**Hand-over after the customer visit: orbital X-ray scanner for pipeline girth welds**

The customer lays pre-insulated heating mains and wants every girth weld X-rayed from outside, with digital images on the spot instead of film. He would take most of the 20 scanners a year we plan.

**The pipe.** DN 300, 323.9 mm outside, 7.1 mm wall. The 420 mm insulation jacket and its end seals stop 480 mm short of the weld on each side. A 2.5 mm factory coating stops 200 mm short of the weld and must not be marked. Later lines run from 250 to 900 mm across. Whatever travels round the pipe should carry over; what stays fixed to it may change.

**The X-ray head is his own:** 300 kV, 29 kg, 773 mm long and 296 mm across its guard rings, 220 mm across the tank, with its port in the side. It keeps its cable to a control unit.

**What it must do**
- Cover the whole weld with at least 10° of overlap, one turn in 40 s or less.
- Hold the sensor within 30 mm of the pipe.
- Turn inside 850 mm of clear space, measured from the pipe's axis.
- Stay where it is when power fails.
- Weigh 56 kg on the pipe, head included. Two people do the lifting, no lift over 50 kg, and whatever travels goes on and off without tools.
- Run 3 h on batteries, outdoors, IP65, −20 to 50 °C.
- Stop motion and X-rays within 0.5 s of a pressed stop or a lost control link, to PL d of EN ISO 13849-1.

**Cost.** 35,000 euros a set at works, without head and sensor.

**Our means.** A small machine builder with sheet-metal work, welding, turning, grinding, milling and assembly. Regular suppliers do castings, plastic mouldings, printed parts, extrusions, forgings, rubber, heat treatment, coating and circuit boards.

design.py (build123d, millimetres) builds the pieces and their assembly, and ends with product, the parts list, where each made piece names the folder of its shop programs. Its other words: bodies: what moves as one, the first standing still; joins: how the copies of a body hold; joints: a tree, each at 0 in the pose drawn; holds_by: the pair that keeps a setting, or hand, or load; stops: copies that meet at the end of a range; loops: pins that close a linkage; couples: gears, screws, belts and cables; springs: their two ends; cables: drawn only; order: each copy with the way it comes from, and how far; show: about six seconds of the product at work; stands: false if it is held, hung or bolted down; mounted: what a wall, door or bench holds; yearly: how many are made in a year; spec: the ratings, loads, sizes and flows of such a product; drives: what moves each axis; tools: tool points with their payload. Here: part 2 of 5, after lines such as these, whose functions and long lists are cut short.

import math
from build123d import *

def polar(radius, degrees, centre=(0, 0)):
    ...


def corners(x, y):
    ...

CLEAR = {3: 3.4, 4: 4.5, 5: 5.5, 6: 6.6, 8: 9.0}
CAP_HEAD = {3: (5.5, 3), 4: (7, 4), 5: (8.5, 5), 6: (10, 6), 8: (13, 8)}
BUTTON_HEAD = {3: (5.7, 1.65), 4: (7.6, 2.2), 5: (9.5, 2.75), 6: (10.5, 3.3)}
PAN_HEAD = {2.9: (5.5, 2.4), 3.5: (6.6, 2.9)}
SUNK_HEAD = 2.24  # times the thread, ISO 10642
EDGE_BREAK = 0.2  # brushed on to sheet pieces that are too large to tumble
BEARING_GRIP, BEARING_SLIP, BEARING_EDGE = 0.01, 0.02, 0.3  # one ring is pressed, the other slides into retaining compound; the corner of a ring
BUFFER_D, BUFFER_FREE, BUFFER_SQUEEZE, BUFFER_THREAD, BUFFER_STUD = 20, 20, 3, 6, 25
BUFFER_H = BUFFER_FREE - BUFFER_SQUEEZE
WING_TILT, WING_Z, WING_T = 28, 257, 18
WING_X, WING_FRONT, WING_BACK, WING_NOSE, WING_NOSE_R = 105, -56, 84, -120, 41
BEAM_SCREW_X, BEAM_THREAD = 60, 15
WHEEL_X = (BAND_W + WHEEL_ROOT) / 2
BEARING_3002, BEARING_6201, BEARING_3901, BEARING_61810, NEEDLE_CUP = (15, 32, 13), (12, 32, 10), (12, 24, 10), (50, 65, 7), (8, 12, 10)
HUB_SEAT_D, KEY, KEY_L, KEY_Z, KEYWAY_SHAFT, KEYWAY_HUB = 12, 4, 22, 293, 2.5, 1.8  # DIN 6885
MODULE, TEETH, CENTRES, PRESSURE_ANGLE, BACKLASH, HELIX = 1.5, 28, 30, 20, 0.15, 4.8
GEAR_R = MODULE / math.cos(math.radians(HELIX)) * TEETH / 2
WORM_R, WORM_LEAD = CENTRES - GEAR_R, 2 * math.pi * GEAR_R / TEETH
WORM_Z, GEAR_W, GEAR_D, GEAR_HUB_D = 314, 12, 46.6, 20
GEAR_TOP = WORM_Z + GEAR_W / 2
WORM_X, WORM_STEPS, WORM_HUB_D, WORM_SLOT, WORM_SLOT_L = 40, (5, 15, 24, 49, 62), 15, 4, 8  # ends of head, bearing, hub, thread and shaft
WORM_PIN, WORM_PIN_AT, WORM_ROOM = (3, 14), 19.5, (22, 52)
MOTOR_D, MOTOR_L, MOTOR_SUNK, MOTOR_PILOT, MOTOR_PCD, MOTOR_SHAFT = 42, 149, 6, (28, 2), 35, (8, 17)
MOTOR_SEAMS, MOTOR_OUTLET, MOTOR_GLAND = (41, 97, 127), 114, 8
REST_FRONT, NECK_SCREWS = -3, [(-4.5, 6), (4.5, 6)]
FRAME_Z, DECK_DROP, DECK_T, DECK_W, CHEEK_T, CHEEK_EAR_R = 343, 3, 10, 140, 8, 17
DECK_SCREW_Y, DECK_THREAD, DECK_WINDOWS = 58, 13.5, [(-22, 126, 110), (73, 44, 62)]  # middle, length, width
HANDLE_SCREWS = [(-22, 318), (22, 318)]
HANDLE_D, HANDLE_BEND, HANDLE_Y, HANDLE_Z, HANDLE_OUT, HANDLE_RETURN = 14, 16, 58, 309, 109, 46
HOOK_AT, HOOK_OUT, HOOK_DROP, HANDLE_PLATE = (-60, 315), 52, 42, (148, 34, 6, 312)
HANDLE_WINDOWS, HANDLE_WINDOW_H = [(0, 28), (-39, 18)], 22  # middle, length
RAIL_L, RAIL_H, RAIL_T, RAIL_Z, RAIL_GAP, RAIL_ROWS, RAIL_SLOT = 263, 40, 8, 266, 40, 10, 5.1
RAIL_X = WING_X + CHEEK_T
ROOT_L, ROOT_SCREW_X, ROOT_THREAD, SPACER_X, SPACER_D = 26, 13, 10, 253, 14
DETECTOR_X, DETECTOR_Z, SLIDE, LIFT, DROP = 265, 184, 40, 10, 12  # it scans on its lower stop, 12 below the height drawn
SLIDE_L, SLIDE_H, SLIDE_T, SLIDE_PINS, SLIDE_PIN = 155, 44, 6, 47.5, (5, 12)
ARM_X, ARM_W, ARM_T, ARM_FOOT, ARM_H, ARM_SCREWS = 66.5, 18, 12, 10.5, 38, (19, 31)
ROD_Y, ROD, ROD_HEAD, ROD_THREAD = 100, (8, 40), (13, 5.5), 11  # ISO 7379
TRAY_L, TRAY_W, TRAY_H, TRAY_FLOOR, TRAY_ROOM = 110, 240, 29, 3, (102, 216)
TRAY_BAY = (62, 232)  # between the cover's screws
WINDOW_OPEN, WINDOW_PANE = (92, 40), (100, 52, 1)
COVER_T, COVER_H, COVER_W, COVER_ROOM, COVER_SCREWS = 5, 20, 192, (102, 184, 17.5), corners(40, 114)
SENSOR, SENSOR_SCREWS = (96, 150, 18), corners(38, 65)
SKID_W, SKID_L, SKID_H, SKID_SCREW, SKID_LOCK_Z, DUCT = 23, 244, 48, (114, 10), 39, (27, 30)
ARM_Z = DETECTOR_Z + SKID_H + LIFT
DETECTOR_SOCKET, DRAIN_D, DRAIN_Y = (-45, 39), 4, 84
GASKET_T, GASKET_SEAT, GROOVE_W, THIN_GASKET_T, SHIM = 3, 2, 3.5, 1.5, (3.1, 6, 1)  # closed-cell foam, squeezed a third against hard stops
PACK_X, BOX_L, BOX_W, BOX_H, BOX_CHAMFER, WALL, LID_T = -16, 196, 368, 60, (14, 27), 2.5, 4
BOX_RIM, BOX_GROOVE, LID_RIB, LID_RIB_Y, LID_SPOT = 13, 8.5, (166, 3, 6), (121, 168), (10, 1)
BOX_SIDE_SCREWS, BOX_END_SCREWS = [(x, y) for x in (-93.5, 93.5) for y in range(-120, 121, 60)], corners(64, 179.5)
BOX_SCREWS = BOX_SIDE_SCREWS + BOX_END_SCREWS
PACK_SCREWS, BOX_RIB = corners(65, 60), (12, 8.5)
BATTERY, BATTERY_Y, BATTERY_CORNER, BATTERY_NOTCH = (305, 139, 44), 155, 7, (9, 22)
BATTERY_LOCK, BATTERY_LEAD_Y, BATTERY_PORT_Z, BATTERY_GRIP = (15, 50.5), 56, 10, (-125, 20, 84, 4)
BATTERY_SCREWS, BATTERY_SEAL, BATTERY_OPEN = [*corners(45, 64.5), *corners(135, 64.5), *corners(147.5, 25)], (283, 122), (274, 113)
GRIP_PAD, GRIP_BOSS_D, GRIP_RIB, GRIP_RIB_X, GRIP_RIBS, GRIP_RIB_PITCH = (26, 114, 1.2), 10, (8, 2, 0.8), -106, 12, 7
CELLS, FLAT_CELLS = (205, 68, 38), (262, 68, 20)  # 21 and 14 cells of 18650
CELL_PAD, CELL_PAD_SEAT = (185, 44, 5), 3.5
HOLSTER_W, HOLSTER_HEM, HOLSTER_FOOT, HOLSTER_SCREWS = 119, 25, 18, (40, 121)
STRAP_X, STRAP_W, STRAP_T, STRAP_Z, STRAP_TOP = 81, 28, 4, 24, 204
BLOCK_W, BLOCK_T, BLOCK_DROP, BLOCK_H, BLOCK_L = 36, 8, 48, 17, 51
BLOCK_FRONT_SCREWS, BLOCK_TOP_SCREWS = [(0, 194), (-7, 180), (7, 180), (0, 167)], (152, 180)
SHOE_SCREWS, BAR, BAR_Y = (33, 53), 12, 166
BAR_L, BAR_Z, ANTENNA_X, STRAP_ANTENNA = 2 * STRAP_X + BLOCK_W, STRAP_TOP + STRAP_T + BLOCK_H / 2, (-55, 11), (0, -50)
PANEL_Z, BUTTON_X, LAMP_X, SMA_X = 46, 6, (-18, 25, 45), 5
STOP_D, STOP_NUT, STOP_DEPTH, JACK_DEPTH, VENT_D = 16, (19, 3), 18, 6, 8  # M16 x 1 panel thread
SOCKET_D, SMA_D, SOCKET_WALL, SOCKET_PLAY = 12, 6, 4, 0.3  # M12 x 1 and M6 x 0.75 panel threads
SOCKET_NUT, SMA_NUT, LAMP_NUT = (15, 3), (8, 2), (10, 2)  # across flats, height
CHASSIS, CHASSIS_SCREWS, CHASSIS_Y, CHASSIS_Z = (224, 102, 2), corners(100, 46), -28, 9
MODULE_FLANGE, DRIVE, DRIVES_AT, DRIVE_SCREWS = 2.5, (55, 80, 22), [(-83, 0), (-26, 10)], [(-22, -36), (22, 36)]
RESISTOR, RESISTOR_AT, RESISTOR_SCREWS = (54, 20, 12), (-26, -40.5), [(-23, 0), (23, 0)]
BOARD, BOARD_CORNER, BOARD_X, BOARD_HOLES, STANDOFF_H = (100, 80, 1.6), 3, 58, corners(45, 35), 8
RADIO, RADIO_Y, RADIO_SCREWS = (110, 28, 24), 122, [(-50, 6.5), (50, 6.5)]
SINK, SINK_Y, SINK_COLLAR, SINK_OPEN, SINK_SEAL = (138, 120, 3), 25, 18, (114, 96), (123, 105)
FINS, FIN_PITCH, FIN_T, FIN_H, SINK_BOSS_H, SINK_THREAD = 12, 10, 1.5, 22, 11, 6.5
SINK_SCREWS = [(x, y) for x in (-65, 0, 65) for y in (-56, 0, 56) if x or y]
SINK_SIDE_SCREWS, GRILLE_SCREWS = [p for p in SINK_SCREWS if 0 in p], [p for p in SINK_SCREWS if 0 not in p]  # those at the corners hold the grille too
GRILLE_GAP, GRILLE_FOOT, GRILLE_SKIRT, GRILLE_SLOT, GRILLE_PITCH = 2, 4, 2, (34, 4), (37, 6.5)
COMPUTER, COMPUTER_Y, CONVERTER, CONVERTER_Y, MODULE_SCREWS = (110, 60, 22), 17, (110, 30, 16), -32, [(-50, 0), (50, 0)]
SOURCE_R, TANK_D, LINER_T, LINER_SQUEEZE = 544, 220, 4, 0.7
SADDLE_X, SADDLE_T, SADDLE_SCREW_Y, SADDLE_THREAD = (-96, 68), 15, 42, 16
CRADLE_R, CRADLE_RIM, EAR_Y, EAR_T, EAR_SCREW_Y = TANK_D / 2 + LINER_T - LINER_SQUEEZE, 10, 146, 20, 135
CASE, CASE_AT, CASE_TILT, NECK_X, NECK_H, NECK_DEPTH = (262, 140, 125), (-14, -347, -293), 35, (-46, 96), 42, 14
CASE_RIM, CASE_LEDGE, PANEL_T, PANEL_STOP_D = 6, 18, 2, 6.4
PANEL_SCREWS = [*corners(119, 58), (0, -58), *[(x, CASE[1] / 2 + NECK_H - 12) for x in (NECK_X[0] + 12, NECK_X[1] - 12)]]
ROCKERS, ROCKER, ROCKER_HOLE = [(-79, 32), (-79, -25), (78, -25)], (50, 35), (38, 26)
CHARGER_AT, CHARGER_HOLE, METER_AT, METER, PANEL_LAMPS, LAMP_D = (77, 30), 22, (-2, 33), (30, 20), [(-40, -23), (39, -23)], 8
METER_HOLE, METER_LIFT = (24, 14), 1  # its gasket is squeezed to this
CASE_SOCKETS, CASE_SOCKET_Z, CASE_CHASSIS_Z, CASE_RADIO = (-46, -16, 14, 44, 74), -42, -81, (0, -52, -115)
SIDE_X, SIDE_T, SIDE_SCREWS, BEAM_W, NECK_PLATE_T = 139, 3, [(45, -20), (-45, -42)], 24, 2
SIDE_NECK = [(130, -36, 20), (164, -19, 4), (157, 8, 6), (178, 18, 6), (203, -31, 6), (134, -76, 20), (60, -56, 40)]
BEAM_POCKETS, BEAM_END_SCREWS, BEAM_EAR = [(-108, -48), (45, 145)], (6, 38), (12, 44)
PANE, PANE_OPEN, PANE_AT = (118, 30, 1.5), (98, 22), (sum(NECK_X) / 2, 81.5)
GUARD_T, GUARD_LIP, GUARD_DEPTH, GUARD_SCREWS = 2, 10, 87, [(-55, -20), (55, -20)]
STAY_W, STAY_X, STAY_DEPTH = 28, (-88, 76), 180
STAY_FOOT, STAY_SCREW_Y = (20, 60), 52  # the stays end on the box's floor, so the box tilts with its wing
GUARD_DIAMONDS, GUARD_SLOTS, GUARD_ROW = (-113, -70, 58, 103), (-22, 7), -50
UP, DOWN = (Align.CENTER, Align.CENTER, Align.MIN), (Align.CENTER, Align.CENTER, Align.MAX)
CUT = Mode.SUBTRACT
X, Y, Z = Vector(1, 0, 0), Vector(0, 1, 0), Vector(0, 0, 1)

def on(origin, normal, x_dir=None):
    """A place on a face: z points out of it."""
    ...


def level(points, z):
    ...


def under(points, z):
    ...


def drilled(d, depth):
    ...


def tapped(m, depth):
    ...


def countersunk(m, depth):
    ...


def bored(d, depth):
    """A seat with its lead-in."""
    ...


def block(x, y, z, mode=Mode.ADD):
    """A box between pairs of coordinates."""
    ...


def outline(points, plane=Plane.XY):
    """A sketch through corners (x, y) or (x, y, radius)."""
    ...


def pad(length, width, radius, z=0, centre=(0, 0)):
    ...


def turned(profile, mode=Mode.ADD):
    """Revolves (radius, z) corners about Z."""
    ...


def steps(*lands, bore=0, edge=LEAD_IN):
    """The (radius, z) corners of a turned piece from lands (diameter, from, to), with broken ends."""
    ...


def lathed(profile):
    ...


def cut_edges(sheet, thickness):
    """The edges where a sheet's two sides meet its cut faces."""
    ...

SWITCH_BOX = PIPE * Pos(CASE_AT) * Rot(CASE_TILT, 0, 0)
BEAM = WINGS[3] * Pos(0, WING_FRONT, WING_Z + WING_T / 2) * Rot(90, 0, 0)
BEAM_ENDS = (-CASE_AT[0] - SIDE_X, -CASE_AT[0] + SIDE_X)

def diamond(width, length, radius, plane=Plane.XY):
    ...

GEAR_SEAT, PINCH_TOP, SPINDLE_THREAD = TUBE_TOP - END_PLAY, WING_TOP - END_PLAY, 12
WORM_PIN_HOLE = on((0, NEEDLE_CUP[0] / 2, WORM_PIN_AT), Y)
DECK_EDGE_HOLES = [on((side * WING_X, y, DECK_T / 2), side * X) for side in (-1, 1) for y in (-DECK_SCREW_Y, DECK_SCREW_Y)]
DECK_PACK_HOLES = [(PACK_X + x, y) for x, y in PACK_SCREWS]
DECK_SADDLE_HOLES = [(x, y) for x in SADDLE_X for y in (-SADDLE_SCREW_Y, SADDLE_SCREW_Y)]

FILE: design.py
def make_deck():
    with BuildPart() as deck:
        Box(2 * WING_X, DECK_W, DECK_T, align=UP)
        for x, length, width in DECK_WINDOWS:
            extrude(pad(length, width, 12, centre=(x, 0)), DECK_T, mode=CUT)
        with Locations(*level(DECK_PACK_HOLES, DECK_T)):
            drilled(5, DECK_T)
        with Locations(*level(DECK_SADDLE_HOLES, DECK_T)):
            drilled(CLEAR[8], DECK_T)
        with Locations(*DECK_EDGE_HOLES):
            tapped(6, DECK_THREAD)
    return deck.part


HANDLE_PLATE_RODS = [(HANDLE_Y, HANDLE_Z - HANDLE_PLATE[3]), (HOOK_AT[0], HOOK_AT[1] - HANDLE_PLATE[3])]
HANDLE_PLATE_HOLES = [(y, z - HANDLE_PLATE[3]) for y, z in HANDLE_SCREWS]


def make_handle_plate():
    with BuildPart() as plate:
        extrude(pad(*HANDLE_PLATE[:2], 6), HANDLE_PLATE[2])
        for x, length in HANDLE_WINDOWS:
            extrude(pad(length, HANDLE_WINDOW_H, 5, centre=(x, 0)), HANDLE_PLATE[2], mode=CUT)
        for holes, d in ((HANDLE_PLATE_RODS, HANDLE_D + 0.2), (HANDLE_PLATE_HOLES, CLEAR[6])):
            with Locations(*level(holes, HANDLE_PLATE[2])):
                drilled(d, HANDLE_PLATE[2])
    return plate.part


def bent_rod(*points):
    """A rod that starts at the origin along X."""
    with BuildPart() as rod:
        with BuildLine():
            FilletPolyline((0, 0), *points, radius=HANDLE_BEND + HANDLE_D / 2)
        with BuildSketch(Plane.YZ):
            Circle(HANDLE_D / 2)
        sweep()
    return rod.part


def make_handle():
    return bent_rod((HANDLE_OUT, 0), (HANDLE_OUT, 2 * HANDLE_Y), (HANDLE_OUT - HANDLE_RETURN, 2 * HANDLE_Y))


def make_cable_hook():
    return bent_rod((HOOK_OUT, 0), (HOOK_OUT, HOOK_DROP))


# ---------------------------------------------------------------- arm and detector

ROWS = (-RAIL_ROWS, RAIL_ROWS)
ROOT_END_HOLES = [on((0, 0, z), -X) for z in ROWS]
ROOT_SIDE_HOLES = [on((ROOT_SCREW_X, side * RAIL_GAP / 2, z), side * Y) for side in (-1, 1) for z in ROWS]
RAIL_HOLES = [(ROOT_SCREW_X, RAIL_ROWS), (ROOT_SCREW_X, -RAIL_ROWS), (SPACER_X, 0)]
RAIL_SLOTS = [(DETECTOR_X - RAIL_X, 2 * (SLIDE_PINS + SLIDE) + SLIDE_PIN[0]), (41, 32)]  # middle, length
SPACER_PROFILE = steps((SPACER_D, 0, RAIL_GAP))


def make_arm_root():
    with BuildPart() as root:
        Box(ROOT_L, RAIL_GAP, RAIL_H, align=(Align.MIN, Align.CENTER, Align.CENTER))
        with Locations(*ROOT_END_HOLES):
            tapped(6, DECK_THREAD)
        with Locations(*ROOT_SIDE_HOLES):
            tapped(5, ROOT_THREAD)
    return root.part


def make_rail():
    with BuildPart() as rail:
        with BuildSketch():
            add(pad(RAIL_L, RAIL_H, 2, centre=(RAIL_L / 2, 0)))
            for middle, length in RAIL_SLOTS:
                with Locations(*[(middle, y) for y in ROWS]):
                    SlotOverall(length, RAIL_SLOT, mode=CUT)
        extrude(amount=RAIL_T)
        with Locations(*level(RAIL_HOLES, RAIL_T)):
            countersunk(5, RAIL_T)
    return rail.part


def make_rail_spacer():
    with BuildPart() as spacer:
        turned(SPACER_PROFILE)
        with Locations((0, 0, RAIL_GAP), on((0, 0, 0), -Z)):
            tapped(5, ROOT_THREAD)
    return spacer.part


SLIDE_SCREWS, SLIDE_DOWELS = [[(x, y) for x in (-SLIDE_PINS, SLIDE_PINS)] for y in ROWS[::-1]]
SLIDE_ARM_HOLES = [(x, ARM_Z + z - RAIL_Z) for x in (-ARM_X, ARM_X) for z in ARM_SCREWS]
SLIDE_FACE = RAIL_GAP / 2 + RAIL_T + SLIDE_T


def make_slide_plate():
    with BuildPart() as plate:
        extrude(pad(SLIDE_L, SLIDE_H, 2, centre=(0, (SLIDE_H - RAIL_H) / 2)), SLIDE_T)
        with Locations(*level(SLIDE_SCREWS, SLIDE_T)):
            countersunk(4, SLIDE_T)
        for holes, d in ((SLIDE_DOWELS, SLIDE_PIN[0]), (SLIDE_ARM_HOLES, 4)):
            with Locations(*level(holes, SLIDE_T)):
                drilled(d, SLIDE_T)
    return plate.part


ARM_REACH = ROD_Y - SLIDE_FACE


def make_detector_arm():
    with BuildPart() as arm:
        extrude(outline([(0, 0), (ARM_REACH + 10, 0), (ARM_REACH + 10, ARM_T, 4), (ARM_FOOT, ARM_T, 3.2), (ARM_FOOT, ARM_H, 3), (0, ARM_H)]), ARM_W)
        with Locations(*[on((0, y, ARM_W / 2), -X) for y in ARM_SCREWS]):
            drilled(CLEAR[4], ARM_FOOT)
        with Locations(on((ARM_REACH, 0, ARM_W / 2), -Y)):
            drilled(6, ARM_T)
    return arm.part


TRAY_END_HOLES = [on((side * TRAY_L / 2, y, SKID_SCREW[1]), side * X) for side in (-1, 1) for y in (-SKID_SCREW[0], SKID_SCREW[0])]
COVER_Z = TRAY_H + SHIM[2]
COVER_LEAD_HOLE = on((-TRAY_L / 2, DETECTOR_SOCKET[0], DETECTOR_SOCKET[1] - COVER_Z), -X)


def tray_room(z=0):
    (x, y), (bay_x, bay_y) = [[v / 2 for v in size] for size in (TRAY_ROOM, TRAY_BAY)]
    end = [(x, y, 9), (bay_x, y, 1), (bay_x, bay_y, 6.5), (-bay_x, bay_y, 6.5), (-bay_x, y, 1), (-x, y, 9)]
    return outline(end + [(-px, -py, r) for px, py, r in end], Plane.XY.offset(z))


def make_detector_tray():
    with BuildPart() as tray:
        Box(TRAY_L, TRAY_W, TRAY_H, align=UP)
        extrude(tray_room(TRAY_FLOOR), TRAY_H, mode=CUT)
        extrude(pad(*WINDOW_OPEN, 9), TRAY_H, mode=CUT)
        extrude(pad(WINDOW_PANE[0] + 0.4, WINDOW_PANE[1] + 0.4, 9), WINDOW_PANE[2], mode=CUT)
        with Locations(*under(SENSOR_SCREWS, 0)):
            countersunk(3, TRAY_FLOOR)
        with Locations(*level(COVER_SCREWS, TRAY_H)):
            tapped(3, 7)
        with Locations(*TRAY_END_HOLES):
            tapped(4, 10)
    return tray.part


def make_detector_gasket():
    with BuildPart() as gasket:
        extrude(pad(TRAY_L, TRAY_W, 1), THIN_GASKET_T)
        extrude(tray_room(), THIN_GASKET_T, mode=CUT)
        with Locations(*level(COVER_SCREWS, THIN_GASKET_T)):
            drilled(SHIM[1] + 0.4, THIN_GASKET_T)
    return gasket.part


def make_detector_cover():
    with BuildPart() as cover:
        Box(TRAY_L, TRAY_W, COVER_T, align=UP)
        Box(TRAY_L, COVER_W, COVER_H, align=UP)
        extrude(pad(*COVER_ROOM[:2], 9), COVER_ROOM[2], mode=CUT)
        with Locations(*level(COVER_SCREWS, COVER_T)):
            countersunk(3, COVER_T)
        with Locations(COVER_LEAD_HOLE):
            drilled(10, 8)
    return cover.part


SKID_LOCKS = [on((0, side * SKID_L / 2, SKID_LOCK_Z), side * Y) for side in (-1, 1)]
SKID_SOCKET = on((-SKID_W / 2, *DETECTOR_SOCKET), -X, Y)
ROD_DROP = ARM_Z - ROD[1] - DETECTOR_Z


def detector_cheek(with_duct):
    """The skid block at an end of the detector; its inner face looks toward +x."""
    ends = (-1, 1)
    with BuildPart() as cheek:
        extrude(outline([(-SKID_L / 2, 0, 4), (SKID_L / 2, 0, 4), (SKID_L / 2, SKID_H, 2), (-SKID_L / 2, SKID_H, 2)], Plane.YZ), SKID_W / 2, both=True)
        if with_duct:
            block((-SKID_W / 2 - DUCT[0], -SKID_W / 2), (-TRAY_W / 2, TRAY_W / 2), (0, DUCT[1]))
            block((-SKID_W / 2 - DUCT[0] + WALL, -SKID_W / 2), (-105, 105), (0, DUCT[1] - WALL), CUT)
        block((-SKID_W / 2 + WALL, SKID_W / 2), (-88, 88), (WALL, SKID_H - 18 * with_duct - WALL), CUT)
        with Locations(*under([(0, side * ROD_Y) for side in ends], 0)):
            drilled(ROD[0] + 0.7, SKID_H)
            drilled(ROD_HEAD[0] + 1, ROD_DROP + DROP)
        with Locations(*under([(0, side * DRAIN_Y) for side in ends], 0)):
            drilled(DRAIN_D, WALL)
        with Locations(*SKID_LOCKS):
            drilled(5, 9)
            drilled(CLEAR[4], SKID_L / 2 - ROD_Y)
        with Locations(*[on((SKID_W / 2, side * SKID_SCREW[0], SKID_SCREW[1]), X) for side in ends]):
            drilled(CLEAR[4], SKID_W)
        with Locations(*[on((SKID_W / 2 - 8, side * SKID_SCREW[0], SKID_SCREW[1]), X) for side in ends]):
            drilled(8, SKID_W + DUCT[0])
        if with_duct:
            with Locations(SKID_SOCKET):
                drilled(SOCKET_D + SOCKET_PLAY, SOCKET_WALL)
            with BuildSketch(Plane(SKID_SOCKET).offset(-SOCKET_WALL)):  # holds the socket's nut
                RegularPolygon(SOCKET_NUT[0] / 2 + 0.2, 6, major_radius=False)
            extrude(amount=-SKID_W, mode=CUT)
            with Locations((SKID_W / 4, *DETECTOR_SOCKET)):
                drilled(DRAIN_D, SKID_H / 2)
    return cheek.part


def make_plug_cheek():
    return detector_cheek(True)


def make_end_cheek():
    return detector_cheek(False)


# ---------------------------------------------------------------- control box, batteries and cage

FRONT, LID_TOP = -BOX_W / 2, BOX_H + LID_T
BOX_SLOPE = Vector(0, -BOX_CHAMFER[1], -BOX_CHAMFER[0]).normalized()
BOX_PORTS = {  # z points out of the wall, x the way that an elbow plug faces
    "front encoder": on((-34, FRONT, PANEL_Z), -Y, -Z), "rear encoder": on((-34, -FRONT, PANEL_Z), Y, -Z),
    "front motor": on((-BOX_L / 2, -40, 32), -X, -Y), "rear motor": on((-BOX_L / 2, 40, 32), -X, Y),
    "front battery": on((-BOX_L / 2, -95, 44), -X, -Y), "rear battery": on((-BOX_L / 2, 95, 44), -X, Y),
    "detector": on((BOX_L / 2, -40, 44), X, Z)}
BOX_POWER = on((BUTTON_X, FRONT, PANEL_Z), -Y)
BOX_STOP, BOX_VENT = on((20, -FRONT, 43.5), Y), on((BOX_L / 2, 40, 32), X)
BOX_LAMPS = [on((x, FRONT, PANEL_Z), -Y) for x in LAMP_X]
BOX_SMA = on((SMA_X, FRONT + BOX_CHAMFER[0] / 2, BOX_CHAMFER[1] / 2), BOX_SLOPE, -X)
LID_SMAS = [on((x, -95, LID_TOP), Z, -X) for x in (41, -41)]
BOX_CHASSIS = Pos(0, CHASSIS_Y, CHASSIS_Z) * Rot(0, 0, 90)
SHOE_HOLES = [on((x, side * BOX_W / 2, z), side * Y) for side in (-1, 1) for x in (-STRAP_X, STRAP_X) for z in SHOE_SCREWS]
HOLSTER_HOLES = [(x, side * HOLSTER_SCREWS[1]) for side in (-1, 1) for x in (-HOLSTER_SCREWS[0], HOLSTER_SCREWS[0])]


def box_side(inset):
    y, (cut, rise) = BOX_W / 2 - inset, BOX_CHAMFER
    return outline([(-y + cut, inset, 6), (y - cut, inset, 6), (y, rise + inset / 4, 20), (y, BOX_H), (-y, BOX_H), (-y, rise + inset / 4, 20)], Plane.YZ)


BOX_SEAL = (BOX_L - 2 * BOX_GROOVE, BOX_W - 2 * BOX_GROOVE)


def seal_ring(size, z, margin=0, centre=(0, 0)):
    """A gasket's groove, or with a margin the gasket."""
    with BuildSketch(Plane.XY.offset(z)) as seal:
        with Locations(centre):
            for inset, mode in ((margin, Mode.ADD), (GROOVE_W - margin, CUT)):
                RectangleRounded(size[0] - 2 * inset, size[1] - 2 * inset, 8 - inset, mode=mode)
    return seal.sketch


def ring_gasket(size):
    with BuildPart() as gasket:
        extrude(seal_ring(size, 0, 0.25), GASKET_T)
    return gasket.part


def stop_seat(place):
    with Locations(place):
        Cylinder(STOP_NUT[0] / 2 + 2, SOCKET_WALL, align=DOWN)
        drilled(STOP_D + SOCKET_PLAY, SOCKET_WALL)


def make_control_box():
    with BuildPart() as box:
        extrude(box_side(0), BOX_L / 2, both=True)
        extrude(box_side(WALL), BOX_L / 2 - WALL, both=True, mode=CUT)
        block((-BOX_L / 2, BOX_L / 2), (FRONT, -FRONT), (BOX_H - 4, BOX_H))
        extrude(pad(BOX_L - 2 * BOX_RIM - 1, BOX_W - 2 * BOX_RIM - 1, 4, BOX_H - 4), 4, mode=CUT)
        for screws, boss in ((BOX_SIDE_SCREWS, (9, 11)), (BOX_END_SCREWS, (11, 9))):
            with Locations(*level(screws, BOX_H)):
                Box(*boss, 14, align=DOWN)
        with Locations(*BOX_PORTS.values(), BOX_POWER):
            Cylinder(9.5, SOCKET_WALL, align=DOWN)
        with Locations(BOX_SMA):
            Cylinder(6, SOCKET_WALL, align=DOWN)
        with Locations(*SHOE_HOLES):
            Cylinder(5.5, 12, align=DOWN)
            drilled(5, 10)
        with Locations(*[(0, y, 0) for _, y in PACK_SCREWS[1:3]]):
            Box(BOX_L, *BOX_RIB, align=UP)
        with Locations(*level(PACK_SCREWS, 0)):
            Cylinder(9, DECK_DROP, align=DOWN)
        with Locations(*[BOX_CHASSIS * Pos(p) for p in CHASSIS_SCREWS], *[Pos(x, RADIO_Y + y, CHASSIS_Z) for x, y in RADIO_SCREWS]):
            Cylinder(4.5, CHASSIS_Z, align=DOWN)
            drilled(2.7, CHASSIS_Z - 0.9)
        with Locations(*level(PACK_SCREWS, BOX_RIB[1])):
            drilled(CLEAR[5] + 0.3, BOX_RIB[1] + DECK_DROP)
        with Locations(*level(BOX_SCREWS, BOX_H)):
            drilled(5, 10)
        with Locations(*BOX_PORTS.values(), BOX_POWER):
            drilled(SOCKET_D + SOCKET_PLAY, SOCKET_WALL)
        with Locations(BOX_SMA):
            drilled(SMA_D + SOCKET_PLAY, SOCKET_WALL)
        with Locations(*BOX_LAMPS):
            drilled(LAMP_D + SOCKET_PLAY, WALL)
        with Locations(BOX_VENT):
            drilled(VENT_D, WALL)
        stop_seat(BOX_STOP)
        extrude(seal_ring(BOX_SEAL, BOX_H), -GASKET_SEAT, mode=CUT)
    return box.part


def make_box_gasket():
    return ring_gasket(BOX_SEAL)


COLLAR_TOP = LID_T + SINK_COLLAR
COLLAR_INSERTS = [Pos(x, SINK_Y + y, COLLAR_TOP) for x, y in SINK_SCREWS]


def make_box_lid():
    """Its origin lies under it, on the box's rim."""
    lip = [(58, 0), (58, 14, 3), (48, 18, 8), (36, 17, 8), (24, 6, 8)]
    with BuildPart() as lid:
        Box(BOX_L, BOX_W, LID_T, align=UP)
        extrude(pad(BOX_L - 2 * BOX_RIM - 4, 2 * HOLSTER_SCREWS[1] - 16, 8), 1.5, mode=CUT)
        for side in (-1, 1):
            face = Plane(on((0, side * BOX_W / 2, LID_T), side * Y, -side * X))
            extrude(outline(lip + [(-x, *rest) for x, *rest in lip[::-1]], face), BATTERY_Y + BATTERY[2] / 2 + 0.3 - BOX_W / 2)
        with Locations(*[(0, side * y, 0) for y in LID_RIB_Y for side in (-1, 1)]):
            Box(*LID_RIB, align=DOWN)
        with Locations(*level(HOLSTER_HOLES, LID_T)):
            Cylinder(4.5, 9, align=DOWN)
            drilled(2.7, 8)
        extrude(pad(*SINK[:2], 2, LID_T, (0, SINK_Y)), SINK_COLLAR)
        extrude(pad(SINK[0] - 2 * WALL, SINK[1] - 2 * WALL, 1, centre=(0, SINK_Y)), COLLAR_TOP - 4, mode=CUT)
        extrude(pad(*SINK_OPEN, 4, centre=(0, SINK_Y)), COLLAR_TOP, mode=CUT)
        with Locations(*COLLAR_INSERTS):
            Box(7.5, 7.5, 9, align=DOWN)
            drilled(4, 7.5)
        extrude(seal_ring(SINK_SEAL, COLLAR_TOP, centre=(0, SINK_Y)), -GASKET_SEAT, mode=CUT)
        with Locations(*[Pos(0, 0, -BOX_H) * sma for sma in LID_SMAS]):
            Cylinder(6, SOCKET_WALL, align=DOWN)
            drilled(SMA_D + SOCKET_PLAY, SOCKET_WALL)
        with Locations(*level(BOX_SCREWS, LID_T)):
            drilled(5, LID_T)
        for x, y in BOX_END_SCREWS:  # the heads clear the batteries, in seats that drain over the edge
            with BuildSketch(Plane.XY.offset(LID_T)):
                SlotCenterPoint((x, math.copysign(BOX_W / 2, y)), (x, y), LID_SPOT[0])
            extrude(amount=-LID_SPOT[1], mode=CUT)
    return lid.part


def make_sink_gasket():
    return ring_gasket(SINK_SEAL)


SINK_MODULES = [on((0, y, 0), -Z, X) for y in (COMPUTER_Y, CONVERTER_Y)]
SINK_TAPS = [module * Pos(p) for module in SINK_MODULES for p in MODULE_SCREWS]


def sink_section():
    """As (x, z); the outermost gaps are filled, to take blind threads."""
    comb, base = [], SINK[2]
    for k in range(FINS):
        x, (before, after) = (k - (FINS - 1) / 2) * FIN_PITCH, [SINK_BOSS_H if gap in (1, FINS - 1) else base for gap in (k, k + 1)]
        comb += [(x - FIN_T / 2, before), (x - FIN_T / 2, base + FIN_H), (x + FIN_T / 2, base + FIN_H), (x + FIN_T / 2, after)]
    return [(SINK[0] / 2, base), (SINK[0] / 2, 0), (-SINK[0] / 2, 0), (-SINK[0] / 2, base), *comb]


def make_heat_sink():
    with BuildPart() as sink:
        extrude(outline(sink_section(), Plane.XZ), SINK[1] / 2, both=True)
        with Locations(*level(SINK_SCREWS, SINK[2])):
            drilled(CLEAR[3], SINK[2])
        with Locations(*SINK_TAPS):
            tapped(3, SINK_THREAD)
    return sink.part


def make_sink_grille():
    """Stands on the flats beside the fins and hangs over the base's edges; its slots keep fingertips out."""
    side, base, top = (FINS - 1) * FIN_PITCH / 2 + GRILLE_GAP, SINK[2], SINK[2] + FIN_H + GRILLE_GAP
    x, y = [v / 2 + GRILLE_GAP for v in SINK[:2]]
    with BuildPart() as grille:
        block((-x - WALL, x + WALL), (-y - WALL, y + WALL), (-GRILLE_SKIRT, base + GRILLE_FOOT))
        block((-side - WALL, side + WALL), (-y - WALL, y + WALL), (base, top + WALL))
        block((-x, x), (-y, y), (-GRILLE_SKIRT, base), CUT)
        block((-side, side), (-y, y), (-GRILLE_SKIRT, top), CUT)
        with Locations((0, 0, top)), GridLocations(*GRILLE_PITCH, 3, 18):
            Box(*GRILLE_SLOT, WALL, align=UP, mode=CUT)
        with Locations((0, 0, base + GRILLE_FOOT)), GridLocations(GRILLE_PITCH[1], 0, 17, 1):  # through both ends
            Box(GRILLE_SLOT[1], 2 * SINK[1], FIN_H - GRILLE_FOOT, align=UP, mode=CUT)
        with Locations(*level(GRILLE_SCREWS, base + GRILLE_FOOT)):
            drilled(CLEAR[3], GRILLE_FOOT)
        with Locations(*under(SINK_SIDE_SCREWS, base)):  # room for the heads of the sink's own screws
            drilled(7, 2)
    return grille.part


BATTERY_JACK = on((BATTERY_NOTCH[0] - BATTERY[0] / 2, 0, BATTERY_PORT_Z), -X, Y)
BATTERY_LEAD, BATTERY_VENT = [on((-BATTERY[0] / 2, side * BATTERY_LEAD_Y, BATTERY_PORT_Z), -X) for side in (1, -1)]


def battery_face(inset, z=0):
    x, y, c = BATTERY[0] / 2 - inset, BATTERY[1] / 2 - inset, BATTERY_CORNER
    notch, half = BATTERY_NOTCH[0] - x, BATTERY_NOTCH[1] / 2 + inset
    return outline([(x - c, -y, 3), (x, c - y, 3), (x, y - c, 3), (x - c, y, 3), (-x, y, 4), (-x, half), (notch, half, 3), (notch, -half, 3), (-x, -half), (-x, -y, 4)],
                   Plane.XY.offset(z))


def cell_bay(cells, low, high):
    """A thin wall round a battery pack."""
    for room, mode in ((2.3, Mode.ADD), (0.6, CUT)):
        block((-cells[0] / 2 - room, cells[0] / 2 + room), (-cells[1] / 2 - room, cells[1] / 2 + room), (low, high), mode)


def battery_half():
    """What shell and cover have in common; their rims butt, each with half of the gasket's groove."""
    depth, (grip_x, grip_w, grip_l, grip_deep) = BATTERY[2] / 2, BATTERY_GRIP
    with BuildPart() as shell:
        extrude(battery_face(0), depth)
        chamfer(shell.faces().sort_by(Axis.Z)[-1].edges(), 1.5)
        extrude(battery_face(WALL, WALL), depth - 2 * WALL, mode=CUT)
        extrude(pad(*BATTERY_OPEN, 4), WALL, mode=CUT)
        extrude(seal_ring(BATTERY_SEAL, 0), GASKET_SEAT / 2, mode=CUT)
        cell_bay(FLAT_CELLS, 4, depth - WALL)
        with Locations((0, 0, depth - WALL)), GridLocations(40, 0, 5, 1):
            Box(2, FLAT_CELLS[1] + 2, depth - WALL - FLAT_CELLS[2] / 2 - CELL_PAD_SEAT, align=DOWN)
        block((grip_x - grip_w / 2 - 2, grip_x + grip_w / 2 + 2), (-grip_l / 2 - 2, grip_l / 2 + 2), (depth - grip_deep - 2, depth - 2))
        extrude(outline([(grip_x + x * GRIP_PAD[0] / 2, y * (GRIP_PAD[1] - abs(x) * GRIP_PAD[0]) / 2, 2) for x, y in ((0, -1), (1, -1), (1, 1), (0, 1), (-1, 1), (-1, -1))],
                        Plane.XY.offset(depth)), GRIP_PAD[2])
        with BuildSketch(Plane.XY.offset(depth + GRIP_PAD[2])):
            for side in (-1, 1):
                x = grip_x + side * grip_w / 2
                add(outline([(x, -grip_l / 2 + 12), (x, grip_l / 2 - 12), (x - side * 7, grip_l / 2), (x - side * 7, -grip_l / 2)]))
        extrude(amount=-grip_deep - GRIP_PAD[2], mode=CUT)
        with Locations((grip_x, 0, depth - grip_deep)):
            Cylinder(GRIP_BOSS_D / 2, grip_deep + 2 * GRIP_PAD[2], align=UP)
        with Locations((GRIP_RIB_X, 0, depth)), GridLocations(0, GRIP_RIB_PITCH, 1, GRIP_RIBS):
            Box(*GRIP_RIB, align=UP)
        with Locations(*level(corners(*BATTERY_LOCK), depth)):
            Cylinder(4.5, 10, align=DOWN)
            drilled(4, 8)
    return shell.part


def make_battery_shell():
    with BuildPart() as shell:
        add(battery_half())
        with Locations(*level(BATTERY_SCREWS, WALL)):
            Cylinder(3.5, 10, align=UP)
        with Locations(*under(BATTERY_SCREWS, 0)):
            drilled(2.2, 11)
        with Locations(BATTERY_LEAD, BATTERY_VENT):
            drilled(VENT_D, WALL)
        with Locations(BATTERY_JACK):
            drilled(LAMP_D + SOCKET_PLAY, WALL)
        block((-FLAT_CELLS[0] / 2 - 3, -FLAT_CELLS[0] / 2), (-10, 10), (WALL, BATTERY_PORT_Z + 6), CUT)  # passes the jack's nut and lead
    return shell.part


def make_battery_cover():
    with BuildPart() as cover:
        add(battery_half())
        with Locations(*level(BATTERY_SCREWS, WALL)):
            Cylinder(4.6, BATTERY[2] / 2 - 2 * WALL, align=UP)
        with Locations(*level(BATTERY_SCREWS, BATTERY[2] / 2)):
            drilled(CLEAR[3], BATTERY[2] / 2)
            drilled(6.2, BATTERY[2] / 2 - 4)
    return cover.part


def make_battery_gasket():
    return ring_gasket(BATTERY_SEAL)


HOLSTER_IN = BATTERY[2] / 2 + 0.2


def make_holster():
    """About the middle of the battery's underside; the foot looks toward +y."""
    out, top = HOLSTER_IN + WALL, BATTERY[1]
    lock_z = top / 2 - BATTERY_LOCK[1]
    with BuildPart() as holster:
        extrude(outline([(-out, HOLSTER_HEM), (-HOLSTER_IN, HOLSTER_HEM), (-HOLSTER_IN, top, 1), (HOLSTER_IN, top, 1), (HOLSTER_IN, 0), (out + HOLSTER_FOOT, 0),
                         (out + HOLSTER_FOOT, WALL), (out, WALL, 3), (out, top + WALL, 4), (-out, top + WALL, 4)], Plane.YZ), HOLSTER_W / 2, both=True)
        with Locations(*[on((side * BATTERY_LOCK[0], -out, lock_z), -Y, X) for side in (-1, 1)]):
            Cylinder(4.5, WALL, align=DOWN)
            Box(9, HOLSTER_HEM - lock_z + 1, WALL, align=(Align.CENTER, Align.MIN, Align.MAX))
            drilled(CLEAR[3], WALL)
        with Locations(*[(side * HOLSTER_SCREWS[0], BATTERY_Y - HOLSTER_SCREWS[1], WALL) for side in (-1, 1)]):
            drilled(4, WALL)
    return holster.part


UPRIGHT_TAPS, UPRIGHT_HOLES = [(x, z - STRAP_Z) for x, z in BLOCK_FRONT_SCREWS], [(0, z - STRAP_Z) for z in SHOE_SCREWS]
TOP_STRAP_TAPS = [(0, side * y) for side in (-1, 1) for y in BLOCK_TOP_SCREWS]
CAGE_Y, CAGE_Z = BOX_W / 2 + STRAP_T, STRAP_TOP + STRAP_T
BLOCK_SUNK = BLOCK_H - BLOCK_T


def make_upright_strap():
    with BuildPart() as strap:
        extrude(pad(STRAP_W, STRAP_TOP - STRAP_Z, 2, centre=(0, (STRAP_TOP - STRAP_Z) / 2)), STRAP_T)
        for holes, d in ((UPRIGHT_TAPS, 3), (UPRIGHT_HOLES, CLEAR[4])):
            with Locations(*level(holes, STRAP_T)):
                drilled(d, STRAP_T)
    return strap.part


def make_top_strap():
    with BuildPart() as strap:
        extrude(pad(STRAP_W, 2 * CAGE_Y, 2), STRAP_T)
        with Locations(*level(TOP_STRAP_TAPS, STRAP_T)):
            drilled(3, STRAP_T)
        with Locations((*STRAP_ANTENNA, STRAP_T)):
            drilled(4, STRAP_T)
    return strap.part

def make_corner_block():
    """About the outer corner of the straps that it joins."""
    with BuildPart() as corner:
        extrude(outline([(-BLOCK_T, -BLOCK_DROP, 3), (STRAP_T - 1, -BLOCK_DROP), (STRAP_T - 1, 0), (BLOCK_L - BLOCK_T, 0), (BLOCK_L - BLOCK_T, BLOCK_H, 3),
                         (-BLOCK_T, BLOCK_H, 8)], Plane.YZ), BLOCK_W / 2, both=True)
        block((-STRAP_W / 2 - 0.3, STRAP_W / 2 + 0.3), (0, STRAP_T), (-BLOCK_DROP, 0), CUT)
        with Locations(*[on((x, -BLOCK_T, z - CAGE_Z), -Y) for x, z in BLOCK_FRONT_SCREWS]):
            drilled(CLEAR[3], BLOCK_T)
        with Locations(*[(0, CAGE_Y - y, BLOCK_H) for y in BLOCK_TOP_SCREWS]):
            drilled(CLEAR[3], BLOCK_H)
            drilled(6.5, BLOCK_SUNK)
        with Locations((0, CAGE_Y - BAR_Y, (BLOCK_H + BAR) / 2)):
            Box(BLOCK_W, BAR + 0.6, BAR + 0.6, align=DOWN, mode=CUT)
        with Locations((0, CAGE_Y - BAR_Y, BLOCK_H)):
            drilled(CLEAR[3], BLOCK_H / 2)
    return corner.part


def make_strap_shoe():
    """About the strap's outer face, at the height of the box's underside."""
    with BuildPart() as shoe:
        extrude(outline([(-BLOCK_T + 4, 2, 3), (STRAP_T + 6, 2), (STRAP_T + 6, 10), (STRAP_T - 0.5, STRAP_Z - 2), (STRAP_T - 0.5, BOX_H), (-BLOCK_T, BOX_H, 2),
                         (-BLOCK_T, STRAP_Z - 2, 10)], Plane.YZ), BLOCK_W / 2, both=True)
        block((-STRAP_W / 2 - 0.3, STRAP_W / 2 + 0.3), (0, STRAP_T), (STRAP_Z - 0.3, BOX_H), CUT)
        with Locations(*[on((0, -BLOCK_T, z), -Y) for z in SHOE_SCREWS]):
            drilled(CLEAR[4], BLOCK_T)
    return shoe.part


BAR_END_HOLES = [Pos(side * STRAP_X, 0, BAR / 2) for side in (-1, 1)]
BAR_ANTENNA_HOLES = [Pos(x, 0, BAR / 2) for x in ANTENNA_X]


def make_cross_bar():
    with BuildPart() as bar:
        with BuildSketch(Plane.YZ):
            RectangleRounded(BAR, BAR, 2)
        extrude(amount=BAR_L / 2, both=True)
        with Locations(*BAR_END_HOLES):
            tapped(3, 7)
        with Locations(*BAR_ANTENNA_HOLES):
            drilled(4, BAR)
    return bar.part


CHASSIS_NUTS = [(x + dx, y + dy) for (x, y), screws in (*[(at, DRIVE_SCREWS) for at in DRIVES_AT], (RESISTOR_AT, RESISTOR_SCREWS)) for dx, dy in screws]
CHASSIS_STANDOFFS = [(BOARD_X + x, y) for x, y in BOARD_HOLES]


def make_chassis():
    with BuildPart() as chassis:
        extrude(pad(*CHASSIS[:2], 5), CHASSIS[2])
        extrude(pad(BOARD[0] - 26, BOARD[1] - 8, 8, centre=(BOARD_X, 0)), CHASSIS[2], mode=CUT)
        for holes, d in ((CHASSIS_SCREWS, 4), (CHASSIS_NUTS + CHASSIS_STANDOFFS, 4.2)):
            with Locations(*level(holes, CHASSIS[2])):
                drilled(d, CHASSIS[2])
    return chassis.part


def make_controller_board():
    with BuildPart() as board:
        extrude(pad(*BOARD[:2], BOARD_CORNER), BOARD[2])
        with Locations(*level(BOARD_HOLES, BOARD[2])):
            drilled(3.2, BOARD[2])
    return board.part


# ---------------------------------------------------------------- cradle and switch box

SADDLE_H = SOURCE_R - FRAME_Z + DECK_DROP
SADDLE_TOP_HOLES = [on((side * SADDLE_SCREW_Y, SADDLE_H, SADDLE_T / 2), Y) for side in (-1, 1)]
SADDLE_EAR_HOLES = [on((side * EAR_SCREW_Y, 0, SADDLE_T / 2), -Y) for side in (-1, 1)]
LINER_ARC = 170


def make_saddle():
    """About the tube head's axis; +y points to the deck."""
    side = [(EAR_Y, 0, 2), (EAR_Y, 32, 6), (124, 40, 12), (DECK_W / 2, 135, 30), (DECK_W / 2, SADDLE_H, 3)]
    with BuildPart() as saddle:
        with BuildSketch():
            add(outline(side + [(-x, *rest) for x, *rest in side[::-1]]))
            Circle(CRADLE_R, mode=CUT)
            window = [(18, 126, 60), (58, 110, 4), (58, SADDLE_H - 28, 8), (32, SADDLE_H - 28, 4), (32, SADDLE_H - 12, 8)]
            add(outline(window + [(-x, *rest) for x, *rest in window[::-1]]), mode=CUT)
        extrude(amount=SADDLE_T)
        with Locations(*SADDLE_TOP_HOLES):
            tapped(8, SADDLE_THREAD + 2)
        with Locations(*SADDLE_EAR_HOLES):
            tapped(8, SADDLE_THREAD + 2)
    return saddle.part


def make_cradle_cap():
    with BuildPart() as cap:
        with BuildSketch() as side:
            Circle(CRADLE_R + CRADLE_RIM)
            Rectangle(2 * EAR_Y, 2 * EAR_T)
            fillet(side.vertices().filter_by(lambda v: v.Y > 1), 3)
            Circle(CRADLE_R, mode=CUT)
            Rectangle(3 * EAR_Y, 2 * EAR_Y, align=(Align.CENTER, Align.MAX), mode=CUT)
        extrude(amount=SADDLE_T)
        with Locations(*SADDLE_EAR_HOLES):
            drilled(CLEAR[8], EAR_T)
    return cap.part


def make_cradle_liner():
    with BuildPart() as liner:
        with BuildSketch(Plane.XZ.rotated((0, 0, 90 - LINER_ARC / 2))):
            with Locations((CRADLE_R - LINER_T / 2, SADDLE_T / 2)):
                Rectangle(LINER_T, SADDLE_T)
        revolve(axis=Axis.Z, revolution_arc=LINER_ARC)
    return liner.part


CASE_PORTS = [on((x, CASE[1] / 2, CASE_SOCKET_Z), Y, -Z) for x in CASE_SOCKETS]
CASE_STOP, CASE_VENT = on((-CASE[0] / 2, -52, -100), -X), on((-60, CASE[1] / 2, -100), Y)
CASE_SIDE_HOLES = [on((side * SIDE_X, y, z), side * X) for side in (-1, 1) for y, z in SIDE_SCREWS]
CASE_GUARD_HOLES = [on((x, -CASE[1] / 2, z), -Y) for x, z in GUARD_SCREWS] + [on((x, STAY_SCREW_Y, -CASE[2]), -Z) for x in STAY_X]
CASE_LEDGE_Z, CASE_FLOOR = -GASKET_SEAT - PANEL_T, WALL - CASE[2]


def case_face(inset, z=0, radius=4):
    """The T of the switch box's face."""
    x, y, top = CASE[0] / 2 - inset, CASE[1] / 2 - inset, CASE[1] / 2 + NECK_H - inset
    left, right = NECK_X[0] + inset, NECK_X[1] - inset
    return outline([(*p, radius) for p in ((-x, -y), (x, -y), (x, y), (right, y), (right, top), (left, top), (left, y), (-x, y))], Plane.XY.offset(z))


def make_switch_box():
    with BuildPart() as case:
        extrude(pad(*CASE[:2], 4), -CASE[2])
        chamfer(case.faces().sort_by(Axis.Z)[0].edges(), 2)
        extrude(case_face(0), -NECK_DEPTH)
        extrude(pad(CASE[0] - 2 * WALL, CASE[1] - 2 * WALL, 3, CASE_FLOOR), CASE_LEDGE_Z - 4 - CASE_FLOOR, mode=CUT)
        extrude(case_face(CASE_LEDGE), WALL - NECK_DEPTH, mode=CUT)
        extrude(case_face(CASE_RIM), CASE_LEDGE_Z, mode=CUT)
        with Locations(*level(PANEL_SCREWS, CASE_LEDGE_Z)):
            Cylinder(4.5, 8, align=DOWN)
            Cylinder(PANEL_STOP_D / 2, GASKET_SEAT, align=UP)
        with Locations(*level(PANEL_SCREWS, -PANEL_T)):
            drilled(4, 7.5)
        cell_bay(CELLS, CASE_FLOOR, CASE_FLOOR + 15)
        with Locations(*level(CHASSIS_SCREWS, CASE_CHASSIS_Z)):
            Cylinder(5.5, CASE_CHASSIS_Z - CASE_FLOOR, align=DOWN)
            drilled(2.7, 10)
        with Locations(CASE_RADIO), Locations(*RADIO_SCREWS):
            Cylinder(4.5, CASE_RADIO[2] - CASE_FLOOR, align=DOWN)
            drilled(2.7, 8)
        with Locations(CASE_VENT):
            drilled(VENT_D, WALL)
        stop_seat(CASE_STOP)
        with Locations(*CASE_PORTS):
            Cylinder(9.5, SOCKET_WALL, align=DOWN)
            drilled(SOCKET_D + SOCKET_PLAY, SOCKET_WALL)
        with Locations(*CASE_SIDE_HOLES):
            Cylinder(8, 14, align=DOWN)
            drilled(6, 12)
        with Locations(*CASE_GUARD_HOLES):
            Cylinder(5.5, 12, align=DOWN)
            drilled(5, 10)
        with Locations((0, -CASE[1] / 2, 0)):  # clears the bend of the guard's lip
            Box(CASE[0], 2, 2, rotation=(45, 0, 0), mode=CUT)
    return case.part


def make_panel_gasket():
    with BuildPart() as gasket:
        extrude(case_face(CASE_RIM + 0.5), GASKET_T)
        extrude(case_face(CASE_LEDGE), GASKET_T, mode=CUT)
        with Locations(*level(PANEL_SCREWS, GASKET_T)):
            drilled(PANEL_STOP_D + 0.4, GASKET_T)
    return gasket.part


def make_switch_panel():
    with BuildPart() as panel:
        with BuildSketch():
            add(case_face(CASE_RIM + 0.5))
            with Locations(*ROCKERS):
                Rectangle(*ROCKER_HOLE, mode=CUT)
            with Locations(METER_AT):
                Rectangle(*METER_HOLE, mode=CUT)
            with Locations(PANE_AT):
                RectangleRounded(*PANE_OPEN, 3, mode=CUT)
        extrude(amount=PANEL_T)
        for holes, d in ((PANEL_SCREWS, CLEAR[3]), ([CHARGER_AT], CHARGER_HOLE), (PANEL_LAMPS, LAMP_D + SOCKET_PLAY)):
            with Locations(*level(holes, PANEL_T)):
                drilled(d, PANEL_T)
    return panel.part


def make_meter_gasket():
    with BuildPart() as gasket:
        extrude(pad(*METER, 3), THIN_GASKET_T)
        Box(*METER_HOLE, THIN_GASKET_T, align=UP, mode=CUT)
    return gasket.part


def make_antenna_window():
    """Lets the radio out through the metal panel."""
    with BuildPart() as pane:
        extrude(pad(*PANE[:2], 2), PANE[2])
    return pane.part


BEAM_SCREWS, BEAM_POCKET_DEPTH = [(-BEAM_SCREW_X, 0), (BEAM_SCREW_X, 0)], 12
BEAM_RELIEF, BEAM_RELIEF_X = (88, 20, 12), -4
BEAM_END_HOLES = [on((x, 0, z), side * X) for x, side in zip(BEAM_ENDS, (-1, 1)) for z in BEAM_END_SCREWS]
SIDE_BEAM_HOLES = [tuple((SWITCH_BOX.inverse() * BEAM * hole).position)[1:] for hole in BEAM_END_HOLES[:2]]
BEAM_HOLLOWS, BEAM_HOLLOW_DEPTH = [(-109, -68), (-52, 52), (68, 137)], 9
NECK_PLATE = (-50, 44, 60)  # from, to, height


def make_box_beam():
    """Its back lies on z = 0, against the end of the wing."""
    with BuildPart() as beam:
        block(BEAM_ENDS, (-WING_T / 2, WING_T / 2), (0, BEAM_W))
        for x, side in zip(BEAM_ENDS, (1, -1)):
            block((x, x + side * BEAM_EAR[0]), (-WING_T / 2, WING_T / 2), (0, BEAM_EAR[1]))
        for x0, x1 in BEAM_POCKETS:
            extrude(pad(x1 - x0 - 10, 12, 5, BEAM_W, ((x0 + x1) / 2 - 5 * (x0 > 0), 0)), -BEAM_POCKET_DEPTH, mode=CUT)
        extrude(pad(*BEAM_RELIEF[:2], 5, BEAM_W, (BEAM_RELIEF_X, BEAM_RELIEF[1] / 2)), -BEAM_RELIEF[2], mode=CUT)
        for x0, x1 in BEAM_HOLLOWS:
            extrude(pad(x1 - x0, 12, 5, centre=((x0 + x1) / 2, 0)), BEAM_HOLLOW_DEPTH, mode=CUT)
        with Locations(*level(BEAM_SCREWS, BEAM_W)):
            drilled(CLEAR[6], BEAM_W)
        with Locations(*BEAM_END_HOLES):
            tapped(5, 11)
    return beam.part


def make_neck_plate():
    """Stands on the wing behind the latch, and keeps the hand off the warm motor."""
    left, right, top = NECK_PLATE
    with BuildPart() as plate:
        extrude(outline([(left, 0.3, 2), (right, 0.3, 2), (right, top, 4), (left, top, 4)]), NECK_PLATE_T)
        with Locations(*level(NECK_SCREWS, NECK_PLATE_T)):
            drilled(CLEAR[3], NECK_PLATE_T)
    return plate.part


def make_box_side():
    y = CASE[1] / 2
    with BuildPart() as side:
        extrude(outline([(1 - y, -1, 3), (y, -1, 30), *SIDE_NECK, (1 - y, SIDE_NECK[-1][1], 6)]), SIDE_T)
        with Locations(*level(SIDE_SCREWS + SIDE_BEAM_HOLES, SIDE_T)):
            drilled(CLEAR[5], SIDE_T)
    return side.part


GUARD_X, GUARD_Y, STAY_LEVEL = SIDE_X + SIDE_T, -(CASE[1] + GUARD_T) / 2, -CASE[2] - GUARD_T / 2
GUARD_PATH = [(GUARD_Y + GUARD_LIP, GUARD_T / 2 + 0.3), (GUARD_Y, GUARD_T / 2 + 0.3), (GUARD_Y, -STAY_DEPTH),
              *[(y, STAY_LEVEL) for y in STAY_FOOT]]  # the sheet's middle, as (y, z)


def guard_cutouts():
    """What is cut from the guard's flat underside, as (x, z)."""
    with BuildSketch() as cutouts:
        with Locations(*[(x, GUARD_ROW) for x in GUARD_DIAMONDS]):
            add(diamond(32, 40, 2))
        with Locations(*[(x, GUARD_ROW) for x in GUARD_SLOTS]):
            RectangleRounded(19, 24, 2)
        with Locations(*GUARD_SCREWS):
            Circle(CLEAR[4] / 2)
    return cutouts.sketch


def make_box_guard():
    with BuildPart() as guard:
        with BuildSketch(Plane.YZ):
            with BuildLine():
                FilletPolyline(*GUARD_PATH, radius=1.5 * GUARD_T)
            trace(line_width=GUARD_T)
        extrude(amount=GUARD_X, both=True)
        edges = [-GUARD_X - 1, *[x + side * STAY_W / 2 for x in STAY_X for side in (-1, 1)], GUARD_X + 1]
        for gap in zip(edges[::2], edges[1::2]):
            block(gap, (2 * GUARD_Y, -2 * GUARD_Y), (-GUARD_DEPTH, -2 * STAY_DEPTH), CUT)
        extrude(Plane.XZ.offset(-GUARD_Y) * guard_cutouts(), GUARD_T, both=True, mode=CUT)
        with Locations(*[(x, STAY_SCREW_Y, -CASE[2]) for x in STAY_X]):
            drilled(CLEAR[5], GUARD_T)
        chamfer(cut_edges(guard.part, GUARD_T), EDGE_BREAK)
    return guard.part


# ---------------------------------------------------------------- bought: fasteners and bearings


def hex_socket(m, top, depth):
    with BuildSketch(Plane.XY.offset(top)) as key:
        RegularPolygon(0.4 * m, 6, major_radius=False)
    return extrude(key.sketch, -depth, mode=CUT)


def shank(m, length):
    return [(0, -length), (0.4 * m, -length), (m / 2, 0.1 * m - length), (m / 2, 0)]


def cap_screw(m, length):
    d, h = CAP_HEAD[m]
    with BuildPart() as screw:
        turned([*shank(m, length), (d / 2, 0), (d / 2, 0.9 * h), (0.45 * d, h), (0, h)])
        hex_socket(m, h, 0.55 * h)
    return screw.part


def button_screw(m, length):
    d, h = BUTTON_HEAD[m]
    with BuildPart() as screw:
        turned([*shank(m, length), (d / 2, 0), (d / 2, 0.15 * h), (0.45 * d, 0.4 * h), (0.24 * d, h), (0, h)])
        hex_socket(0.75 * m, h, 0.6 * h)
    return screw.part


def sunk_screw(m, length):
    with BuildPart() as screw:
        turned([*shank(m, length)[:3], (m / 2, (1 - SUNK_HEAD) * m / 2), (SUNK_HEAD * m / 2, 0), (0, 0)])
        hex_socket(0.75 * m, 0, 0.4 * m)
    return screw.part


def tapping_screw(m, length):
    d, h = PAN_HEAD[m]
    return lathed([(0, -length), (0.1 * m, -length), (m / 2, 0.8 * m - length), (m / 2, 0), (d / 2, 0), (d / 2, 0.58 * h), (0.32 * d, h), (0, h)])


def shoulder_screw(shoulder, head, thread):
    """Each as (diameter, length). Its origin is the shoulder; the thread points to -z."""
    with BuildPart() as screw:
        turned(steps((thread[0], -thread[1], 0), (shoulder[0], 0, shoulder[1]), (head[0], shoulder[1], shoulder[1] + head[1])))
        hex_socket(thread[0] - 1, shoulder[1] + head[1], 0.55 * head[1])
    return screw.part


def ring(bore, outside, height, z=0):
    return lathed([(bore / 2, z), (outside / 2, z), (outside / 2, z + height), (bore / 2, z + height)])


def hex_nut(m, flats, height):
    with BuildPart() as nut:
        with BuildSketch():
            RegularPolygon(flats / 2, 6, major_radius=False)
            Circle(m / 2, mode=CUT)
        extrude(amount=height)
    return nut.part


def knurled_nut():
    return lathed(steps((8, 0, 5.2), (16, 5.2, 9.2), bore=4, edge=0.2))


def knurled_screw(length):
    return lathed([*shank(4, length), (4, 0), (4, 6), (8, 6), (8, 9.5), (0, 9.5)])


def set_screw(m, length):
    with BuildPart() as screw:
        turned([*shank(m, length), (0, 0)])
        hex_socket(0.625 * m, 0, 0.65 * m)
    return screw.part


def o_ring(bore, cord):
    with BuildPart() as seal:
        Torus((bore + cord) / 2, cord / 2)
    return seal.part


def rubber_buffer():
    """As the draw bolts squeeze it; its threaded plate lies on z = 0."""
    with BuildPart() as buffer:
        turned(steps((BUFFER_D, -BUFFER_H, 0)))
        drilled(6, BUFFER_THREAD + 0.5)
    return buffer.part


def dowel(d, length):
    return lathed(steps((d, 0, length), edge=0.1 * d))


def insert(m, length):
    return ring(m, m + 1, length, -length)


def inner_ring(size):
    (bore, outside, width), edge = size, BEARING_EDGE
    r0, r1 = bore / 2, bore / 2 + 0.16 * (outside - bore)
    return lathed([(r0, edge), (r0 + edge, 0), (r1, 0), (r1, width), (r0 + edge, width), (r0, width - edge)])


def outer_ring(size):
    return lathed(steps((size[1], 0, size[2]), bore=size[0] + 0.32 * (size[1] - size[0]) + 0.1, edge=BEARING_EDGE))


def needle_cup():
    """Drawn cup with a closed end; the bore is that of its needles."""
    with BuildPart() as cup:
        turned(steps((NEEDLE_CUP[1] + 2 * BEARING_GRIP, 0, NEEDLE_CUP[2])))
        Cylinder(NEEDLE_CUP[0] / 2 + 0.01, NEEDLE_CUP[2] - 1, align=UP, mode=CUT)
    return cup.part


def parallel_key():
    with BuildPart() as key:
        with BuildSketch():
            SlotOverall(KEY_L, KEY)
        extrude(amount=KEY)
    return key.part


# ---------------------------------------------------------------- bought: drives and electrics

GEAR_H, WORM_MESH = GEAR_TOP - GEAR_SEAT, WHEEL_X - WORM_X


def gap_section(height):
    """What a hob of the worm's shape cuts from the wheel at a height above the mesh, on the direction +y."""
    reach, slope = math.sqrt((WORM_R + 1.25 * MODULE) ** 2 - height ** 2), math.tan(math.radians(PRESSURE_ANGLE))

    def half_gap(radius, side):
        swept = []
        for k in range(41):
            depth = reach + (CENTRES - radius - reach) * k / 40
            flank = (WORM_LEAD / 4 + BACKLASH / 2 - (math.hypot(depth, height) - WORM_R) * slope - side * WORM_LEAD * math.atan2(height, depth) / 2 / math.pi) / GEAR_R
            roll = math.acos(min((CENTRES - depth) / radius, 1))
            swept.append(flank + abs(roll - radius * math.sin(roll) / GEAR_R))
        return math.degrees(max(swept))

    root, rim = CENTRES - reach, GEAR_D / 2 + 0.4
    left, right = [[polar(r, 90 - side * half_gap(max(r, root + MODULE / 4), side)) for r in (root, (root + rim) / 2, rim)] for side in (-1, 1)]
    with BuildSketch(Plane.XY.offset(height)) as section:
        with BuildLine():
            for flank in (left, right):
                ThreePointArc(*flank)
            for end in (0, -1):
                Line(left[end], right[end])
        make_face()
    return section.sketch


def tooth_gap():
    with BuildPart() as gap:
        loft([gap_section(k * (GEAR_W + 0.4) / 4) for k in range(-2, 3)])
    return gap.part


def worm_wheel():
    """Throated; its hub bears on the inner ring of the spindle's upper bearing."""
    rim, middle, gap = GEAR_H - GEAR_W, GEAR_H - GEAR_W / 2, tooth_gap()
    with BuildPart() as wheel:
        turned([(0, 0), (GEAR_HUB_D / 2 - 1, 0), (GEAR_HUB_D / 2, 1), (GEAR_HUB_D / 2, rim), (GEAR_D / 2, rim), (GEAR_D / 2, GEAR_H), (0, GEAR_H)])
        with Locations((0, 0, middle)):
            Torus(CENTRES, CENTRES - GEAR_R - MODULE, mode=CUT)
        with Locations((0, 0, middle)), PolarLocations(0, TEETH, 180 / TEETH):
            add(gap, mode=CUT)
        with Locations(on((0, 0, 0), -Z)):
            bored(HUB_SEAT_D, GEAR_H)
        block((0, HUB_SEAT_D / 2 + KEYWAY_HUB), (-KEY / 2, KEY / 2), (0, GEAR_H), CUT)
    return wheel.part


def worm():
    """Bored, with a hub for its cross pin."""
    tip, root, slope = WORM_R + MODULE, WORM_R - 1.25 * MODULE, math.tan(math.radians(PRESSURE_ANGLE))
    first, floor, flare = WORM_MESH - 3.5 * WORM_LEAD, WORM_LEAD / 4 - 1.25 * MODULE * slope, (tip + 0.2 - root) * slope
    section = outline([(-root, first - floor), (-tip - 0.2, first - floor - flare), (-tip - 0.2, first + floor + flare), (-root, first + floor)], Plane.XZ)
    groove = Solid.sweep(section.face(), Edge.make_helix(WORM_LEAD, WORM_LEAD, WORM_R, (0, 0, first)).rotate(Axis.Z, 180), is_frenet=True)
    with BuildPart() as gear:
        turned(steps((2 * tip, *WORM_STEPS[2:4]), edge=1))
        for k in range(7):
            with Locations((0, 0, k * WORM_LEAD)):
                add(groove, mode=CUT)
        add(ring(NEEDLE_CUP[0], WORM_HUB_D, WORM_STEPS[2] - WORM_STEPS[1], WORM_STEPS[1]))
        Cylinder(NEEDLE_CUP[0] / 2, WORM_STEPS[4], align=UP, mode=CUT)
        with Locations(WORM_PIN_HOLE):
            Cylinder(WORM_PIN[0] / 2, 2 * WORM_HUB_D, mode=CUT)
    return gear.part


ENCODER_ANGLE = -45
ENCODER_OUTLET = on((*polar(MOTOR_D / 2 + 6, ENCODER_ANGLE), -MOTOR_OUTLET), (*polar(1, ENCODER_ANGLE), 0))
